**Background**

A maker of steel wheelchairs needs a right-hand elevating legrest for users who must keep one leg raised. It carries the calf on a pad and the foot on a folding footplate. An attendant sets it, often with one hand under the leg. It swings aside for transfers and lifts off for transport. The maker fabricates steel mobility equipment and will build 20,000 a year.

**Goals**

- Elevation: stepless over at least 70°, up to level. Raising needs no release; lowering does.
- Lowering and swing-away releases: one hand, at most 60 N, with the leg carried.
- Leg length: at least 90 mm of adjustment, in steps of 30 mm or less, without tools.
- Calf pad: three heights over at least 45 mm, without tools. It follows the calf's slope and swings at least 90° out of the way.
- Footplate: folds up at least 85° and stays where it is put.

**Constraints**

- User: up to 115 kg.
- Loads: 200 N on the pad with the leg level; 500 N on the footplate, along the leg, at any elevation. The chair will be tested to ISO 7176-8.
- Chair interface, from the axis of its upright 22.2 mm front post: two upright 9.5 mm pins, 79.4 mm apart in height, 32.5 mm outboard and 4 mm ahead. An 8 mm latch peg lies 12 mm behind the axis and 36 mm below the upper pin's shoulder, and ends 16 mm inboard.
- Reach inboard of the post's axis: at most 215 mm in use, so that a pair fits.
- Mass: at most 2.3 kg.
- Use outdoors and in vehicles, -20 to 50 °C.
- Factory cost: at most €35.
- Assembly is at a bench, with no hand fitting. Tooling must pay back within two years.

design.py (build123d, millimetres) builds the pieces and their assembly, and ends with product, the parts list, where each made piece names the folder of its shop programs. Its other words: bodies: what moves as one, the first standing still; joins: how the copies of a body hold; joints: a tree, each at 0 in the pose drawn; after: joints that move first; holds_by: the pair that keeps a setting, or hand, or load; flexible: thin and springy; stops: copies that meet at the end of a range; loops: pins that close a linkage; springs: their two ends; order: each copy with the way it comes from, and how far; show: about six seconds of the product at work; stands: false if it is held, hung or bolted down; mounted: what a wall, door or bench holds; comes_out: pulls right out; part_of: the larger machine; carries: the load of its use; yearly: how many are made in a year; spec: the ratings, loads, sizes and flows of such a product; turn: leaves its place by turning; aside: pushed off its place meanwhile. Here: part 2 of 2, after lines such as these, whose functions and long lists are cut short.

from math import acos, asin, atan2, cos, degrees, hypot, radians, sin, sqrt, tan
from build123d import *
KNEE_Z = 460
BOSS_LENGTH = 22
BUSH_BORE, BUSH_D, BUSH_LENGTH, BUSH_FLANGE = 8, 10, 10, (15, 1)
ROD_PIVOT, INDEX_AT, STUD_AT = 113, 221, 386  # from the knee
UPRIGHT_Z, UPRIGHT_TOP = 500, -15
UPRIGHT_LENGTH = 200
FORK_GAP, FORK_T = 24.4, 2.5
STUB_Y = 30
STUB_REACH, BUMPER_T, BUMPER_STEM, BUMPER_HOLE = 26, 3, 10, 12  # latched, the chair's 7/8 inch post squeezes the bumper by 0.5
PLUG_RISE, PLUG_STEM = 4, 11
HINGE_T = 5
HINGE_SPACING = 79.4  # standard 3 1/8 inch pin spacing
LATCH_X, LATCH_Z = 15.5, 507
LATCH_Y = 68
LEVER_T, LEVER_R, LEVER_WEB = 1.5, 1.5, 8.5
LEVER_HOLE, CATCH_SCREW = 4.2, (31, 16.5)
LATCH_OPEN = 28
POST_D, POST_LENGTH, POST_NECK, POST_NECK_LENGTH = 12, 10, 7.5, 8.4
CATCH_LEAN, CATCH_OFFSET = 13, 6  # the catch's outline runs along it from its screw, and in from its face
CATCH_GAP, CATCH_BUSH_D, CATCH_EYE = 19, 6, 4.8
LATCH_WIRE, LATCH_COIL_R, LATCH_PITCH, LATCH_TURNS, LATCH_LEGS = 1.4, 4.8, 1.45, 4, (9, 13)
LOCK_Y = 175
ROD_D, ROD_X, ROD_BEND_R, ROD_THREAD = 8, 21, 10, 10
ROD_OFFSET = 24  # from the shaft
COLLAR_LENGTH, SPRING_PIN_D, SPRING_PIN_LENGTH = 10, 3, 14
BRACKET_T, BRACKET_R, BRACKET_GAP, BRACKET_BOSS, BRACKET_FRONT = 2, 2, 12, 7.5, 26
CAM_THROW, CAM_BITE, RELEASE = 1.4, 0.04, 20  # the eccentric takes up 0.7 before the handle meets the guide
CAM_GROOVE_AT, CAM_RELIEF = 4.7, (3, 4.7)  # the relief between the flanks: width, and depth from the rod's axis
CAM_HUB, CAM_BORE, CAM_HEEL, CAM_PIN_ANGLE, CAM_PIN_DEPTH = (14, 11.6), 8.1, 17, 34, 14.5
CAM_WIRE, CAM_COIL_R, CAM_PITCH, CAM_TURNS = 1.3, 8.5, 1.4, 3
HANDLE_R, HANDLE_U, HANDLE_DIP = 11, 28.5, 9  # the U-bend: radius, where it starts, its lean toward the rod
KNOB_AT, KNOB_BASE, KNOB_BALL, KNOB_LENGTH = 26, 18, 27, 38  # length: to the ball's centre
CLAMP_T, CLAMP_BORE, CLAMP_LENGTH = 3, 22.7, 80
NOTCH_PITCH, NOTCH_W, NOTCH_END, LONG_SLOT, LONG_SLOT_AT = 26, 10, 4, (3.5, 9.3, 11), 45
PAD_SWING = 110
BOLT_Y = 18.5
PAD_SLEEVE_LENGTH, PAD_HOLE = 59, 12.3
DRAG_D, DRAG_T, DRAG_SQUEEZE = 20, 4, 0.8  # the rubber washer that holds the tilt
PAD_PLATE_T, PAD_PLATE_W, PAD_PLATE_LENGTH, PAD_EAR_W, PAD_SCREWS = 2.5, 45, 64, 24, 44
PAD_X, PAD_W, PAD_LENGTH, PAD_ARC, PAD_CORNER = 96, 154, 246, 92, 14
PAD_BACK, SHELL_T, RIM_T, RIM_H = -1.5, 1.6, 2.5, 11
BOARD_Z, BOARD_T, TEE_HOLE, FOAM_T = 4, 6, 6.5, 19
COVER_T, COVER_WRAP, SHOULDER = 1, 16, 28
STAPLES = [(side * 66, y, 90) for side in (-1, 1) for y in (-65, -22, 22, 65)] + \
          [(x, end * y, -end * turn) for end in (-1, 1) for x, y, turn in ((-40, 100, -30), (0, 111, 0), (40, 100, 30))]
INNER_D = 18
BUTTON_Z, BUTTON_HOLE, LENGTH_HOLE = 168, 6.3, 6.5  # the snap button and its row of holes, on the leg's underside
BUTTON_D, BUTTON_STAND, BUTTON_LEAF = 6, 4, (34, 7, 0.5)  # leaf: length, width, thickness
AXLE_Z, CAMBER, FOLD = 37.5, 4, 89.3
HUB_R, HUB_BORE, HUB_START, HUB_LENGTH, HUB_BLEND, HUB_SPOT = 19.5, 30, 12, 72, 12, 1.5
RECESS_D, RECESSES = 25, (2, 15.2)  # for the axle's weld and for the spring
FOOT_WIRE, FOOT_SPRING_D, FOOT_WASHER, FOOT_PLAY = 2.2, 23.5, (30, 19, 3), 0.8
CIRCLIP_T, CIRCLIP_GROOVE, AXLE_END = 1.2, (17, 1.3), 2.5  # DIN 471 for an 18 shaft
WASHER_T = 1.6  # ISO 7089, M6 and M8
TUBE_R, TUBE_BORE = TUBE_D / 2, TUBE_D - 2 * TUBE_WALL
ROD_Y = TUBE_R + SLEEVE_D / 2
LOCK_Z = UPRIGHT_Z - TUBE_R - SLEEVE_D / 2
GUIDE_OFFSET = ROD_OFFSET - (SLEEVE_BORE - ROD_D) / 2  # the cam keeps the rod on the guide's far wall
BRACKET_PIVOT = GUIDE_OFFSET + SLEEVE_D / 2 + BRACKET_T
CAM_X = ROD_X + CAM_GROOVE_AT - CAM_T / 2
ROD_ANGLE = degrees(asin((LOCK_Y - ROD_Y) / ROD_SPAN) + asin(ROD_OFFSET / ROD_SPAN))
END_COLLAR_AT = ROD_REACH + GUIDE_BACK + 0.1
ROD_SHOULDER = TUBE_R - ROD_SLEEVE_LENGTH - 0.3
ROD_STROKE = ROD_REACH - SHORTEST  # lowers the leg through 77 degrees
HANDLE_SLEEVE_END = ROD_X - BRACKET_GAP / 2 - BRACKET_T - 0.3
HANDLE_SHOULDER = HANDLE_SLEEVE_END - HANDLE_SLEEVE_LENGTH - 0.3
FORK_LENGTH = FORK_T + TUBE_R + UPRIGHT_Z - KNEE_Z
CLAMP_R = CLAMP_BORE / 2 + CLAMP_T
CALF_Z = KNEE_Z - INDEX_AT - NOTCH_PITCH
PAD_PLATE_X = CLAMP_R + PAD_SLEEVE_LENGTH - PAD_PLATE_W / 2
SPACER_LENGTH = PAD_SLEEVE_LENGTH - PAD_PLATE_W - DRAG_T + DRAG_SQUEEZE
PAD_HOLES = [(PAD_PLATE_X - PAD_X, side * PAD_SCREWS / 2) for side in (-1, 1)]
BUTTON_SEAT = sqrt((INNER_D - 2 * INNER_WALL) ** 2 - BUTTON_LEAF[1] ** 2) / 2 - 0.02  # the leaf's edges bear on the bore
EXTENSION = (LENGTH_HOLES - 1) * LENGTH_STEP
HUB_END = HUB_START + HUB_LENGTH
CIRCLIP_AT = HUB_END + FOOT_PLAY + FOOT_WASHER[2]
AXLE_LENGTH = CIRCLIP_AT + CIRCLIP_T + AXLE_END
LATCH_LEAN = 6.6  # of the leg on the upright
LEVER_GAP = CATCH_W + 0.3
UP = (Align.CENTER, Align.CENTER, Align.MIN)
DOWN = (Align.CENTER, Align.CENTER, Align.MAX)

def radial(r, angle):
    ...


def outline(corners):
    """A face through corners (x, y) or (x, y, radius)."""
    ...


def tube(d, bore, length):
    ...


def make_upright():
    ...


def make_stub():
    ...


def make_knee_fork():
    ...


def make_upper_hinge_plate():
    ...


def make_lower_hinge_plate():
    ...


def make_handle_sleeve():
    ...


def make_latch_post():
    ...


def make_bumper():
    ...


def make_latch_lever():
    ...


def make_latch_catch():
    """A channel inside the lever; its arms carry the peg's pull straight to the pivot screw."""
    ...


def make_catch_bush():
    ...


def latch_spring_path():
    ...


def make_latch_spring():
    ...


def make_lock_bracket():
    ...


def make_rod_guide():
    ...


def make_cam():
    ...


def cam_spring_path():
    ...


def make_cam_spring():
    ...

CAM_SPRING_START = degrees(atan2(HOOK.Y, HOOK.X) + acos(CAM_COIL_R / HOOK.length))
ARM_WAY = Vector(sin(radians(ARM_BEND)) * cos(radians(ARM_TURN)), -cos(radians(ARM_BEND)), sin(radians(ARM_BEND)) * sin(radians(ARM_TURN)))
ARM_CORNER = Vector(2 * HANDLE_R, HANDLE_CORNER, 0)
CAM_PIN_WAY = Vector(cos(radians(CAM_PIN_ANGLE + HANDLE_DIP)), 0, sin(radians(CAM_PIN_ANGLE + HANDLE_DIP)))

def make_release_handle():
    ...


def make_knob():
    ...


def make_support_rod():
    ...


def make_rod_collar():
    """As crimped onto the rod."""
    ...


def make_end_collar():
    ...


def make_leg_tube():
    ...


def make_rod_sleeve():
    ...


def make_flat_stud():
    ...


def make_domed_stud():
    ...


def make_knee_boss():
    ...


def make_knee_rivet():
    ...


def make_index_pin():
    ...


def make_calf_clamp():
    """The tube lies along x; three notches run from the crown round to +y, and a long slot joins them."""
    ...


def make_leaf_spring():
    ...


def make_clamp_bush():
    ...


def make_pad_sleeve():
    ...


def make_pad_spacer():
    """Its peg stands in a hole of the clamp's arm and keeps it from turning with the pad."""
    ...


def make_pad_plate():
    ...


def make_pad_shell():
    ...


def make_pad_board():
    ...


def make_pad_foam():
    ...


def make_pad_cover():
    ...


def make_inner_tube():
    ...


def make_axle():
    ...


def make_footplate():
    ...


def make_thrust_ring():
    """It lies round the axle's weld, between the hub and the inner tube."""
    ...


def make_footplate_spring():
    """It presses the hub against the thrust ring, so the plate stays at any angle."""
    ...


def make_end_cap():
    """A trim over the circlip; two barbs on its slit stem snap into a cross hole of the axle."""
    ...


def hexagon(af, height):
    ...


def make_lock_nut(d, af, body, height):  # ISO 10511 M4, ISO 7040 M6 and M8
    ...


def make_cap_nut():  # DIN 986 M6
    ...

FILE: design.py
def make_pad_bolt():  # ISO 4014 M8x100
    with BuildPart() as bolt:
        add(hexagon(13, 5.3))
        Cylinder(4, 100, align=DOWN)
        chamfer(bolt.edges().sort_by(Axis.Z)[0], 0.6)
    return bolt.part


def make_latch_screw():  # ISO 7045 M4x35
    with BuildPart() as screw:
        Cylinder(4, 3.1, align=UP)
        fillet(screw.edges().sort_by(Axis.Z)[-1], 1.7)
        Cylinder(2, 35, align=DOWN)
        with BuildSketch(Plane.XY.offset(3.1)):
            Rectangle(4.4, 1)
            Rectangle(1, 4.4)
        extrude(amount=-2, mode=Mode.SUBTRACT)
    return screw.part

def make_pad_screw():  # ISO 7380 M5x12
    with BuildPart() as screw:
        Cylinder(4.75, 2.75, align=UP)
        fillet(screw.edges().sort_by(Axis.Z)[-1], 2.3)
        Cylinder(2.5, 12, align=DOWN)
        with BuildSketch(Plane.XY.offset(2.75)):
            RegularPolygon(1.5, 6, major_radius=False)
        extrude(amount=-1.8, mode=Mode.SUBTRACT)
    return screw.part


def make_tee_nut():  # M5 x 8; its prongs sink into the board
    with BuildPart() as nut:
        Cylinder(8.5, 1.2, align=UP)
        Cylinder(TEE_HOLE / 2, 6.8, align=DOWN)
        Hole(2.5)
    return nut.part


def make_staple():  # type 80/6
    with BuildPart() as staple:
        with BuildSketch(Plane.XZ):
            add(outline([(-6.4, -5.35), (-5.75, -5), (-5.75, 0), (5.75, 0), (5.75, -5), (6.4, -5.35), (6.4, 0.65, 0.7), (-6.4, 0.65, 0.7)]))
        extrude(amount=0.475, both=True)
    return staple.part


def make_spring_pin():  # ISO 8752
    with BuildPart() as pin:
        Cylinder(SPRING_PIN_D / 2, SPRING_PIN_LENGTH)
        Hole(SPRING_PIN_D / 2 - 0.6)
        Box(0.3, SPRING_PIN_D, SPRING_PIN_LENGTH, align=(Align.CENTER, Align.MIN, Align.CENTER), mode=Mode.SUBTRACT)
    return pin.part


def make_tube_plug():
    with BuildPart() as plug:
        with BuildSketch(Plane.XZ):
            with BuildLine():
                Polyline((0, PLUG_RISE), (0, 0), (TUBE_R, 0), (TUBE_R, 1))
                TangentArc((0, PLUG_RISE), (TUBE_R, 1), tangent=(1, 0))
            make_face()
        revolve(axis=Axis.Z)
        with Locations(Rot(180, 0, 0)):
            add(tube(TUBE_BORE - 2.4, TUBE_BORE - 4.8, PLUG_STEM))
        with Locations([(0, 0, -PLUG_STEM * k / 4.6) for k in (1, 2, 3, 4)]):
            add(tube(TUBE_BORE, TUBE_BORE - 3, 0.9))  # thin oversize fins, drawn as they lie in the tube
    return plug.part


def make_knee_bush():
    with BuildPart() as bush:
        Cylinder(BUSH_D / 2, BUSH_LENGTH - BUSH_FLANGE[1], align=DOWN)
        chamfer(bush.edges().sort_by(Axis.Z)[0], 0.5)
        Cylinder(BUSH_FLANGE[0] / 2, BUSH_FLANGE[1], align=UP)
        Hole(BUSH_BORE / 2)
        chamfer(bush.faces().sort_by(Axis.Z)[-1].inner_wires().edges(), 0.3)
    return bush.part


def make_button_spring():
    long, wide, t = BUTTON_LEAF
    z, flat = BUTTON_SEAT - t / 2, BUTTON_D / 2 + 2
    back = flat + t / 2 - long
    with BuildPart() as leaf:
        with BuildSketch(Plane.XZ):
            with BuildLine():
                FilletPolyline((flat, z), (-flat, z), (back, 2.4), (back, -2.4), (-flat, -z), (flat, -z), radius=1.8)
            trace(line_width=t)
        extrude(amount=wide / 2, both=True)
    return leaf.part


def make_snap_button():
    with BuildPart() as button:
        Cylinder(BUTTON_D / 2, INNER_D / 2 + BUTTON_STAND - BUTTON_SEAT, align=UP)
        fillet(button.edges().sort_by(Axis.Z)[-1], 0.3 * BUTTON_D)
    return button.part


def make_circlip():  # DIN 471 18 x 1.2
    inner = CIRCLIP_GROOVE[0] / 2
    with BuildPart() as ring:
        with BuildSketch():
            with Locations((0, 0.5)):
                Circle(inner + 1.9)
            Rectangle(11.6, 2 * inner, align=(Align.CENTER, Align.MAX))
            Circle(inner + 3.9, mode=Mode.INTERSECT)
            Circle(inner, mode=Mode.SUBTRACT)
            Rectangle(3.6, 2 * inner, align=(Align.CENTER, Align.MAX), mode=Mode.SUBTRACT)
            with Locations((-3.8, -9.7), (3.8, -9.7)):
                Circle(1, mode=Mode.SUBTRACT)
        extrude(amount=CIRCLIP_T)
    return ring.part


def frame(origin, x_dir, z_dir):
    return Plane(origin, x_dir=x_dir, z_dir=z_dir).location


X, Y, Z = Vector(1, 0, 0), Vector(0, 1, 0), Vector(0, 0, 1)
ROD_WAY = Vector(0, sin(radians(ROD_ANGLE)), cos(radians(ROD_ANGLE)))  # from the leg toward the lock
LOCK_UP = Vector(0, -ROD_WAY.Z, ROD_WAY.Y)
LOCK = frame((ROD_X, LOCK_Y, LOCK_Z), -ROD_WAY, LOCK_UP)
SHAFT = LOCK * Rot(90, 0, 0)
HANDLE = LOCK * Pos(0, -ROD_X, 0) * Rot(0, HANDLE_DIP, 0)
CAM_SPRING = SHAFT * Pos(0, 0, BRACKET_GAP / 2 - CAM_WIRE / 2 - 0.1) * Rot(0, 0, CAM_SPRING_START) * Rot(180, 0, 0)
LATCH_SPRING = frame((LATCH_X, LATCH_Y - CATCH_GAP / 2 + LATCH_WIRE / 2 + 0.3, LATCH_Z), X, Y) * Rot(0, 0, 180 - LATCH_LEAN)

if __name__ == "__main__":
    def inboard(x, y, z):
        return frame((x, y, z), Z, X)

    def outboard(x, y, z):
        return frame((x, y, z), Z, -X)

    def upward(x, y, z):
        return frame((x, y, z), X, -Y)

    def downward(x, y, z):
        return frame((x, y, z), X, Y)

    rod = frame((0, ROD_Y, KNEE_Z - ROD_PIVOT), X, ROD_WAY)
    lever = frame((LATCH_X + LEVER_WEB, LATCH_Y, LATCH_Z), Z, -X)
    latch_screws = [lever * Pos(a, 0, h) * Rot(90, 0, 0) for a, h in ((0, LEVER_WEB), CATCH_SCREW)]
    clamp = frame((0, 0, CALF_Z), Z, Y)
    pad = upward(PAD_X, PAD_BACK, CALF_Z)
    foot = Pos(0, 0, AXLE_Z) * Rot(0, -CAMBER, 0)
    plug, knee_bush, m6_washer = make_tube_plug(), make_knee_bush(), tube(12, 6.4, WASHER_T)
    latch_screw, latch_nut, spring_pin = make_latch_screw(), make_lock_nut(4, 7, 3.2, 5), make_spring_pin()
    pad_screw, tee_nut, staple = make_pad_screw(), make_tee_nut(), make_staple()
    assembly = Compound(children=[
        downward(0, UPRIGHT_TOP, UPRIGHT_Z) * make_upright(),  # Upright-1
        frame((0, STUB_Y, UPRIGHT_Z), Y, Z) * make_stub(),  # Stub-1
        frame((0, 0, KNEE_Z + FORK_LENGTH), Y, -Z) * make_knee_fork(),  # Knee fork-1
        upward(0, STUB_Y + HINGE_T / 2, UPRIGHT_Z) * make_upper_hinge_plate(),  # Upper hinge plate-1
        upward(0, STUB_Y + HINGE_T / 2 + HINGE_SPACING, UPRIGHT_Z) * make_lower_hinge_plate(),  # Lower hinge plate-1
        outboard(HANDLE_SLEEVE_END, LOCK_Y, LOCK_Z) * make_handle_sleeve(),  # Handle sleeve-1

        downward(LATCH_X, LATCH_Y + (POST_NECK_LENGTH - POST_LENGTH) / 2, LATCH_Z) * make_latch_post(),  # Latch post-1
        Pos(0, STUB_Y, UPRIGHT_Z + STUB_REACH) * make_bumper(),  # Bumper-1
        upward(0, UPRIGHT_TOP, UPRIGHT_Z) * plug,  # Tube plug-1
        downward(0, UPRIGHT_TOP + UPRIGHT_LENGTH, UPRIGHT_Z) * plug,  # Tube plug-2
        lever * make_latch_lever(),  # Latch lever-1
        lever * Pos(CATCH_SCREW[0], 0, CATCH_SCREW[1]) * Rot(0, -CATCH_LEAN, 0) * Rot(180, 0, 0) * Pos(0, 0, -CATCH_OFFSET) * make_latch_catch(),  # Latch catch-1
        latch_screws[1] * Pos(0, 0, -CATCH_GAP / 2) * make_catch_bush(),  # Catch bush-1
        LATCH_SPRING * make_latch_spring(),  # Latch spring-1
        *[at * Pos(0, 0, LEVER_GAP / 2 + LEVER_T) * latch_screw for at in latch_screws],  # Latch screw
        *[at * Rot(180, 0, 0) * Pos(0, 0, LEVER_GAP / 2 + LEVER_T) * latch_nut for at in latch_screws],  # Latch nut
        LOCK * Pos(0, 0, -BRACKET_PIVOT) * make_lock_bracket(),  # Lock bracket-1
        LOCK * Pos(0, 0, -GUIDE_OFFSET) * make_rod_guide(),  # Rod guide-1
        SHAFT * Pos(0, 0, -CAM_GROOVE_AT) * make_cam(),  # Cam-1
        SHAFT * Pos(0, 0, ROD_X - CAM_X) * frame((0, 0, 0), Z, radial(1, CAM_PIN_ANGLE)) * spring_pin,  # Spring pin-1
        CAM_SPRING * make_cam_spring(),  # Cam spring-1
        HANDLE * make_release_handle(),  # Release handle-1

        HANDLE * Plane(ARM_CORNER + ARM_WAY * KNOB_AT, z_dir=ARM_WAY).location * make_knob(),  # Knob-1
        outboard(HANDLE_SHOULDER, LOCK_Y, LOCK_Z) * m6_washer,  # Washer-1
        outboard(HANDLE_SHOULDER - WASHER_T, LOCK_Y, LOCK_Z) * make_lock_nut(6, 10, 5.2, 7),  # Handle nut-1
        rod * make_support_rod(),  # Support rod-1
        rod * Pos(ROD_X, 0, ROD_BEND_R) * make_rod_collar(),  # Rod collar-1
        rod * Pos(ROD_X, 0, END_COLLAR_AT) * make_end_collar(),  # End collar-1
        rod * Pos(ROD_X, 0, END_COLLAR_AT + COLLAR_LENGTH / 2) * Rot(0, 90, 0) * spring_pin,  # Spring pin-2
        outboard(ROD_SHOULDER, ROD_Y, KNEE_Z - ROD_PIVOT) * m6_washer,  # Washer-2
        outboard(ROD_SHOULDER - WASHER_T, ROD_Y, KNEE_Z - ROD_PIVOT) * make_cap_nut(),  # Rod nut-1
        frame((0, 0, KNEE_Z), X, -Z) * make_leg_tube(),  # Leg tube-1
        inboard(-BOSS_LENGTH / 2, 0, KNEE_Z) * make_knee_boss(),  # Knee boss-1
        upward(0, -TUBE_R, KNEE_Z - INDEX_AT) * make_index_pin(),  # Index pin-1
        outboard(TUBE_R, ROD_Y, KNEE_Z - ROD_PIVOT) * make_rod_sleeve(),  # Rod sleeve-1
        outboard(-TUBE_R, 0, KNEE_Z - STUD_AT) * make_flat_stud(),  # Flat stud-1
        inboard(TUBE_R, 0, KNEE_Z - STUD_AT) * make_domed_stud(),  # Domed stud-1
        outboard(-FORK_GAP / 2 - FORK_T, 0, KNEE_Z) * make_knee_rivet(),  # Knee rivet-1
        *[frame((side * BOSS_LENGTH / 2, 0, KNEE_Z), Z, X * side) * knee_bush for side in (-1, 1)],  # Knee bush
        clamp * make_calf_clamp(),  # Calf clamp-1
        clamp * make_leaf_spring(),  # Leaf spring-1
        inboard(-CLAMP_BORE / 2, BOLT_Y, CALF_Z) * make_clamp_bush(),  # Clamp bush-1
        inboard(CLAMP_R, BOLT_Y, CALF_Z) * make_pad_sleeve(),  # Pad sleeve-1
        outboard(CLAMP_R + SPACER_LENGTH, BOLT_Y, CALF_Z) * make_pad_spacer(),  # Pad spacer-1
        inboard(CLAMP_R + SPACER_LENGTH, BOLT_Y, CALF_Z) * tube(DRAG_D, PAD_HOLE, DRAG_T),  # Friction washer-1
        inboard(CLAMP_R + PAD_SLEEVE_LENGTH, BOLT_Y, CALF_Z) * tube(16, 8.4, WASHER_T),  # Pad washer-1
        inboard(CLAMP_R + PAD_SLEEVE_LENGTH + WASHER_T, BOLT_Y, CALF_Z) * make_pad_bolt(),  # Pad bolt-1
        outboard(-CLAMP_R, BOLT_Y, CALF_Z) * make_lock_nut(8, 13, 6.8, 9.2),  # Pad nut-1
        frame((PAD_PLATE_X, PAD_BACK, CALF_Z), Z, Y) * make_pad_plate(),  # Pad plate-1
        pad * make_pad_shell(),  # Pad shell-1
        pad * make_pad_board(),  # Pad board-1
        pad * make_pad_foam(),  # Pad foam-1
        pad * make_pad_cover(),  # Pad cover-1
        *[pad * Pos(x, y, BOARD_Z + BOARD_T) * tee_nut for x, y in PAD_HOLES],  # Tee nut
        *[pad * Pos(x, y, -PAD_PLATE_T) * Rot(180, 0, 0) * pad_screw for x, y in PAD_HOLES],  # Pad screw
        *[pad * Pos(x, y, BOARD_Z - COVER_T) * Rot(0, 0, turn) * Rot(180, 0, 0) * staple for x, y, turn in STAPLES],  # Staple
        Location() * make_inner_tube(),  # Inner tube-1
        frame((0, 0, AXLE_Z), Z, -Y) * make_axle(),  # Axle-1
        frame((0, 0, BUTTON_Z), Z, Y) * make_button_spring(),  # Button spring-1
        downward(0, BUTTON_SEAT, BUTTON_Z) * make_snap_button(),  # Snap button-1
        upward(0, -INNER_D / 2, AXLE_Z) * make_thrust_ring(),  # Thrust ring-1
        foot * make_footplate(),  # Footplate-1
        upward(0, RECESSES[1] - HUB_END, AXLE_Z) * make_footplate_spring(),  # Footplate spring-1
        downward(0, -CIRCLIP_AT, AXLE_Z) * tube(*FOOT_WASHER),  # Footplate washer-1
        upward(0, -CIRCLIP_AT, AXLE_Z) * make_circlip(),  # Circlip-1
        upward(0, -AXLE_LENGTH, AXLE_Z) * make_end_cap(),  # End cap-1
    ])


def made(name, material, finish, **more):
    return {name: {"folder": name.lower().replace(" ", "_"), "material": material, "finish": finish, **more}}


def put(copy, way=None, travel=30, path=None):
    return {"put": [copy], **({"path": path} if path else {"from": way, "travel": travel} if way else {})}


STAPLE_COPIES = [f"Staple-{k + 1}" for k in range(len(STAPLES))]
KNOB_WAY = Plane(HANDLE).from_local_coords(ARM_WAY) - HANDLE.position
PIN_WAY = Plane(HANDLE).from_local_coords(CAM_PIN_WAY) - HANDLE.position
CAM_SPRING_ENDS = [(CAM_SPRING * Pos(cam_spring_path() @ end)).position for end in (0, 1)]
LATCH_SPRING_ENDS = [(LATCH_SPRING * Pos(latch_spring_path() @ end)).position for end in (0, 1)]
BLACK, PLASTIC = "#1b1a1a paint", "#222223 plastic"
S235, S355, C45, SPRING = "mild steel S235", "structural steel S355", "steel C45", "stainless spring steel 301"
S700, CRMO = "structural steel S700MC", "steel 25CrMo4"
SNAP_BUTTON = {"bought": "tube snap button 6 mm on a V-spring, single, for 18 mm tube", "material": "spring steel", "finish": "zinc steel"}

product = {
    "name": "Wheelchair elevating legrest",
    "yearly": 20000,
    "pieces": {
        **made("Upright", S355, BLACK), **made("Stub", S355, BLACK), **made("Knee fork", S355, BLACK),
        **made("Upper hinge plate", S355, BLACK), **made("Lower hinge plate", S355, BLACK),
        **made("Handle sleeve", S235, BLACK), **made("Latch post", "cold-heading steel C10C", BLACK),
        **made("Bumper", "rubber", "black rubber"),
        **made("Latch lever", S355, BLACK), **made("Latch catch", S355, "chrome"), **made("Catch bush", S235, "zinc steel"),
        **made("Latch spring", SPRING, "stainless steel", flexible=True),
        **made("Lock bracket", S355, "chrome"), **made("Rod guide", S235, "chrome"),
        **made("Cam", "stainless steel 420", "stainless steel"), **made("Cam spring", SPRING, "stainless steel", flexible=True),
        **made("Release handle", C45, "chrome"), **made("Knob", "rubber", "black rubber"),
        **made("Support rod", C45, "nickel"), **made("Rod collar", S235, "zinc steel", set=True), **made("End collar", S235, "zinc steel"),
        **made("Leg tube", CRMO, BLACK), **made("Knee boss", S235, BLACK), **made("Index pin", "cold-heading steel C10C", BLACK),
        **made("Rod sleeve", S235, BLACK), **made("Flat stud", "cold-heading steel C10C", BLACK), **made("Domed stud", "cold-heading steel C10C", BLACK),
        **made("Knee rivet", "cold-heading steel C10C", "zinc steel", set=True),
        **made("Calf clamp", S700, BLACK), **made("Leaf spring", SPRING, "stainless steel", flexible=True),
        **made("Clamp bush", C45, "zinc steel"), **made("Pad sleeve", C45, "zinc steel"), **made("Pad spacer", "PA6", PLASTIC),
        **made("Pad plate", S235, BLACK), **made("Pad shell", "PP", PLASTIC), **made("Pad board", "plywood", "plywood"),
        **made("Pad foam", "foam", "foam"), **made("Pad cover", "fabric", "#1d1c1d plastic"),
        **made("Inner tube", CRMO, "chrome"), **made("Axle", S355, "chrome"), **made("Footplate", "PA6-GF30", PLASTIC),
        **made("Thrust ring", "PA6-GF30", PLASTIC), **made("Footplate spring", "stainless steel 304", "stainless steel"), **made("End cap", "PP", PLASTIC),
        "Tube plug": {"bought": "tube end plug or cap, plug for tube dia. 22 x 1-2, ribbed, domed", "material": "polyethylene", "finish": PLASTIC, "grams": 1.8},
        "Latch screw": {"bought": "ISO7045 M4x35", "finish": "zinc steel"},
        "Latch nut": {"bought": "ISO10511 M4"},
        "Spring pin": {"bought": "slotted spring pin ISO 8752 3 x 14, heavy duty, martensitic stainless, 6.32 kN", "material": "stainless steel 420",
                       "finish": "stainless steel", "grams": 0.5, "flexible": True},
        "Washer": {"bought": "ISO7089 M6"},
        "Handle nut": {"bought": "ISO7040 M6"},
        "Rod nut": {"bought": "self-locking cap nut DIN 986 M6", "material": "mild steel", "finish": "zinc steel", "grams": 3,
                    "threads": [{"male": False, "d": 6, "pitch": 1, "from": [0, 0, 0], "to": [0, 0, 9]}]},
        "Knee bush": {"bought": "flanged plain bush 8 x 10 x 10, flange 15, plastic", "material": "filled pa6 with solid lubricant", "finish": PLASTIC, "grams": 0.55},
        "Friction washer": {"bought": "rubber washer M12, 12.3 x 20 x 4, EPDM 70 Shore A", "material": "rubber EPDM", "finish": "black rubber", "grams": 1},
        "Pad washer": {"bought": "ISO7089 M8"},
        # Tightened to 20 Nm on sleeve and bush; its plain shank crosses the joint between sleeve and clamp
        "Pad bolt": {"bought": "hexagon bolt ISO 4014 M8 x 100, class 8.8", "material": "bolt steel 23MnB4", "finish": "zinc steel", "grams": 44,
                     "threads": [{"male": True, "d": 8, "pitch": 1.25, "from": [0, 0, -78], "to": [0, 0, -100]}]},
        "Pad nut": {"bought": "ISO7040 M8"},
        "Tee nut": {"bought": "tee nut M5 x 8, four prongs, steel", "material": "mild steel", "finish": "zinc steel", "grams": 2.7,
                    "threads": [{"male": False, "d": 5, "pitch": 0.8, "from": [0, 0, -6.8], "to": [0, 0, 1.2]}]},
        "Pad screw": {"bought": "ISO7380 M5x12", "finish": "zinc steel"},  # with thread lock
        "Staple": {"bought": "staple 80/6, crown 12.8 x leg 6, upholstery", "material": "zinc steel", "finish": "zinc steel", "grams": 0.11},
        "Snap button": SNAP_BUTTON | {"grams": 1.4},
        "Button spring": SNAP_BUTTON | {"grams": 2, "flexible": True},
        "Footplate washer": {"bought": "small washer ISO 7092 18, 19 x 30 x 3", "material": "mild steel", "finish": "zinc steel", "grams": 10},
        "Circlip": {"bought": "shaft circlip DIN 471 18 x 1.2, groove 17 x 1.3", "material": "spring steel", "finish": "zinc steel", "grams": 1.1, "flexible": True},
    },
    "bodies": {
        "hanger": ["Upright-1"],
        "latch": ["Latch lever-1", "Latch catch-1", "Catch bush-1", "Latch screw-1", "Latch screw-2", "Latch nut-1", "Latch nut-2"],
        "lock": ["Lock bracket-1", "Rod guide-1", "Cam spring-1"],
        "handle": ["Release handle-1", "Knob-1", "Cam-1", "Spring pin-1", "Washer-1", "Handle nut-1"],
        "rod": ["Support rod-1", "Rod collar-1", "End collar-1", "Spring pin-2", "Washer-2", "Rod nut-1"],
        "leg": ["Leg tube-1", "Knee boss-1", "Knee bush-1", "Knee bush-2", "Rod sleeve-1", "Index pin-1", "Flat stud-1", "Domed stud-1"],
        "clamp": ["Calf clamp-1", "Leaf spring-1", "Clamp bush-1", "Pad sleeve-1", "Pad spacer-1", "Friction washer-1", "Pad washer-1", "Pad bolt-1", "Pad nut-1"],
        "pad": ["Pad plate-1", "Pad shell-1", "Pad board-1", "Pad foam-1", "Pad cover-1", "Tee nut-1", "Tee nut-2", "Pad screw-1", "Pad screw-2", *STAPLE_COPIES],
        "stem": ["Inner tube-1", "Axle-1", "Button spring-1", "Footplate spring-1", "Footplate washer-1", "Circlip-1", "End cap-1"],
        "button": ["Snap button-1"],
        "footplate": ["Footplate-1", "Thrust ring-1"],
    },
    "joins": [
        *[[piece, "Upright-1", "weld"] for piece in ("Stub-1", "Knee fork-1", "Lower hinge plate-1", "Handle sleeve-1", "Latch post-1")],  # MIG
        ["Upper hinge plate-1", "Stub-1", "weld"], ["Upper hinge plate-1", "Upright-1", "weld"],
        ["Knee boss-1", "Leg tube-1", "weld"], ["Rod sleeve-1", "Leg tube-1", "weld"], ["Axle-1", "Inner tube-1", "weld"], ["Rod guide-1", "Lock bracket-1", "weld"],
        *[[piece, "Leg tube-1", "weld"] for piece in ("Index pin-1", "Flat stud-1", "Domed stud-1")],  # projection welds
        ["Knee bush-1", "Knee boss-1", "press"], ["Knee bush-2", "Knee boss-1", "press"],
        ["Bumper-1", "Stub-1", "press"], ["Tube plug-1", "Upright-1", "press"], ["Tube plug-2", "Upright-1", "press"],
        ["Knee rivet-1", "Knee fork-1", "stake"], ["Knob-1", "Release handle-1", "press"],
        # The spring pins are oversize when free, and are drawn as they lie in their holes
        ["Spring pin-1", "Cam-1", "press"], ["Spring pin-1", "Release handle-1", "press"],
        ["Spring pin-2", "End collar-1", "press"], ["Spring pin-2", "Support rod-1", "press"],
        ["Rod collar-1", "Support rod-1", "crimp"], ["End cap-1", "Axle-1", "snap"],
        ["Circlip-1", "Axle-1", "snap"],
        ["Tee nut-1", "Pad board-1", "press"], ["Tee nut-2", "Pad board-1", "press"],  # they hold by their prongs
        ["Pad foam-1", "Pad board-1", "glue"],
    ],
    "joints": [
        # Knee and lock have no range of their own: the rod's collars end the leg's 77 degrees
        {"name": "lower", "type": "hinge", "on": "hanger", "moves": "leg", "at": [0, 0, KNEE_Z], "axis": [1, 0, 0]},
        {"name": "rock", "type": "hinge", "on": "hanger", "moves": "lock", "at": [ROD_X, LOCK_Y, LOCK_Z], "axis": [1, 0, 0]},
        # The cam wedges one way only: lowering needs the release and raising doesn't
        {"name": "feed", "type": "slide", "on": "lock", "moves": "rod", "at": Vector(ROD_X, LOCK_Y, LOCK_Z) - LOCK_UP * ROD_OFFSET, "axis": ROD_WAY,
         "range": [0, ROD_STROKE], "after": {"release": RELEASE}, "holds_by": ["Cam-1", "Support rod-1"]},
        {"name": "release", "type": "hinge", "on": "lock", "moves": "handle", "at": [ROD_X, LOCK_Y, LOCK_Z], "axis": [-1, 0, 0], "range": [0, RELEASE]},
        {"name": "unlatch", "type": "hinge", "on": "hanger", "moves": "latch", "at": [LATCH_X, LATCH_Y, LATCH_Z], "axis": [0, 1, 0], "range": [0, LATCH_OPEN]},
        # The leaf spring gives drag; the index pin in one of three notches holds the height and carries the pad
        {"name": "calf", "type": "turn-slide", "on": "leg", "moves": "clamp", "at": [0, 0, CALF_Z], "axis": [0, 0, 1],
         "range": {"turn": [-PAD_SWING, 0], "slide": [0, 2 * NOTCH_PITCH]}, "after": {"calf.turn": -LONG_SLOT_AT}, "holds_by": ["Leaf spring-1", "Leg tube-1"]},
        # The calf sets the tilt and there is no stop; in the top notch the rod leaves it 10 degrees
        {"name": "tilt", "type": "hinge", "on": "clamp", "moves": "pad", "at": [PAD_PLATE_X, BOLT_Y, CALF_Z], "axis": [1, 0, 0],
         "holds_by": ["Friction washer-1", "Pad plate-1"]},
        {"name": "button", "type": "slide", "on": "stem", "moves": "button", "at": [0, INNER_D / 2, BUTTON_Z], "axis": [0, -1, 0], "range": [0, BUTTON_STAND]},
        # The button springs into each hole that it meets and sets five lengths
        {"name": "lengthen", "type": "slide", "on": "leg", "moves": "stem", "at": [0, 0, BUTTON_Z], "axis": [0, 0, -1], "range": [0, EXTENSION],
         "after": {"button": BUTTON_STAND}, "comes_out": True, "holds_by": ["Snap button-1", "Leg tube-1"]},
        # The footplate folds at any length; at the shortest the pad's clamp ends it at 85 to 86 degrees
        {"name": "fold", "type": "hinge", "on": "stem", "moves": "footplate", "at": [0, -HUB_START - HUB_LENGTH / 2, AXLE_Z], "axis": [0, -1, 0], "range": [0, FOLD],
         "after": {"button": BUTTON_STAND, "lengthen": EXTENSION, "calf.turn": -PAD_SWING}, "holds_by": ["Footplate spring-1", "Footplate-1"]},
    ],
    "loops": [{"between": ["rod", "leg"], "at": [0, ROD_Y, KNEE_Z - ROD_PIVOT], "axis": [1, 0, 0]}],
    "stops": [
        {"joint": "feed", "at": 0, "between": ["End collar-1", "Rod guide-1"]},
        {"joint": "feed", "at": ROD_STROKE, "between": ["Rod collar-1", "Rod guide-1"]},
        {"joint": "release", "at": RELEASE, "between": ["Cam-1", "Rod guide-1"]},
        {"joint": "unlatch", "at": 0, "between": ["Latch lever-1", "Upright-1"]},
        {"joint": "unlatch", "at": LATCH_OPEN, "between": ["Latch lever-1", "Upright-1"]},
        {"joint": "fold", "at": 0, "between": ["Footplate-1", "Inner tube-1"]},
    ],

    "springs": [
        {"copy": "Cam spring-1", "from": ["lock", CAM_SPRING_ENDS[0]], "to": ["handle", CAM_SPRING_ENDS[1]]},
        {"copy": "Latch spring-1", "from": ["hanger", LATCH_SPRING_ENDS[0]], "to": ["latch", LATCH_SPRING_ENDS[1]]},
        {"copy": "Button spring-1", "from": ["stem", [0, -BUTTON_SEAT, BUTTON_Z]], "to": ["button", [0, BUTTON_SEAT, BUTTON_Z]]},
        {"copy": "Footplate spring-1", "from": ["footplate", [0, RECESSES[1] - HUB_END, AXLE_Z]], "to": ["stem", [0, -HUB_END - FOOT_PLAY, AXLE_Z]]},
    ],
    "order": [
        put("Inner tube-1"), put("Axle-1", -Y), {"put": ["Button spring-1", "Snap button-1"], "path": [Y * -7.5, Z * 90]},
        put("Thrust ring-1", -Y, 100), put("Footplate-1", -Y, 140) | {"turn": {"at": [0, 0, AXLE_Z], "axis": [0, -1, 0], "angle": 20}},
        put("Footplate spring-1", -Y, 50), put("Footplate washer-1", -Y), put("Circlip-1", -Y), put("End cap-1", -Y, 50),
        {"group": "frame", "steps": [
            put("Upright-1"), put("Lower hinge plate-1", Y, 70), put("Stub-1", Z), put("Upper hinge plate-1", -X), put("Latch post-1", X),
            put("Handle sleeve-1", -Z), put("Knee fork-1", -Y),
            {"group": "latch", "steps": [put("Latch lever-1"), put("Latch catch-1", -X), put("Catch bush-1", Z, 50), put("Latch screw-2", -Y, 40), put("Latch nut-2", Y)]},
            put("Latch spring-1", path=[Y * -POST_NECK_LENGTH, X * 40]), put("@latch", path=[X * 3, X * 40 + Z * 40]),
            put("Latch screw-1", path=[Y * -35.5, X * 30]), put("Latch nut-1", path=[Y * 12, X * 30]),
            put("Bumper-1", Z, 60), put("Tube plug-1", -Y), put("Tube plug-2", Y),
            {"group": "lock", "steps": [put("Lock bracket-1"), put("Rod guide-1", -ROD_WAY, 80),
                                        {"group": "cam", "steps": [put("Cam-1"), put("Cam spring-1", -X)]}, put("@cam", LOCK_UP, 40)]},
            put("@lock", X, 40), put("Release handle-1", X, 130), put("Spring pin-1", PIN_WAY, 210),
            put("Washer-1", -X), put("Handle nut-1", -X), put("Knob-1", KNOB_WAY, 50),
            {"group": "leg", "steps": [put("Leg tube-1"), put("Knee boss-1", Z), put("Rod sleeve-1", Y), put("Index pin-1", -Y),
                                       put("Flat stud-1", -X), put("Domed stud-1", X), put("Knee bush-1", -X), put("Knee bush-2", X),
                                       {"group": "rod", "steps": [put("Support rod-1"), put("Rod collar-1", ROD_WAY, 240)]},
                                       put("@rod", X, 40), put("Washer-2", -X), put("Rod nut-1", -X)]},
            put("@leg", -ROD_WAY, 240), put("Knee rivet-1", -X, 40),
            put("End collar-1", ROD_WAY), put("Spring pin-2", X),
            {"group": "pad", "steps": [put("Pad board-1"), put("Tee nut-1", -Y), put("Tee nut-2", -Y), put("Pad foam-1", -Y), put("Pad cover-1", -Y, 40),
                                       {"put": STAPLE_COPIES, "from": Y, "travel": 20}, put("Pad shell-1", Y), put("Pad plate-1", Y),
                                       put("Pad screw-1", Y), put("Pad screw-2", Y), put("Pad sleeve-1", X, 170), put("Friction washer-1", -X),
                                       put("Pad spacer-1", -X)]},
            put("Calf clamp-1", -Y, 50), put("Leaf spring-1", Y), put("Clamp bush-1", Y), put("@pad", X),
            put("Pad washer-1", X, 110), put("Pad bolt-1", X, 210), put("Pad nut-1", -X),
        ]},
        put("@frame", Z, 180) | {"aside": {"Snap button-1": Y * -BUTTON_STAND}},
    ],
    "show": [
        {"move": {"release": RELEASE}, "seconds": 0.5}, {"move": {"feed": ROD_STROKE}, "seconds": 1.3}, {"move": {"release": 0}, "seconds": 0.3},
        {"move": {"feed": 0}, "seconds": 1.2}, {"move": {"calf.turn": -PAD_SWING, "button": BUTTON_STAND}, "seconds": 0.8},
        {"move": {"lengthen": EXTENSION}, "seconds": 0.6}, {"move": {"button": 0, "fold": FOLD, "unlatch": LATCH_OPEN}, "seconds": 1},
    ],
    "carries": [{"on": ["Pad cover-1"], "newtons": 200, "way": [0, 1, 0]}],
    "spec": {"grams": 2300, "use": "vehicle, outdoor", "celsius": [-20, 50],
             "loads": [{"on": "Footplate-1", "newtons": 500, "way": [0, 0, -1], "at": [90, -37, 22]}]},
    "stands": False,
    "mounted": ["Upper hinge plate-1", "Lower hinge plate-1"],
    "part_of": "wheelchair",
}
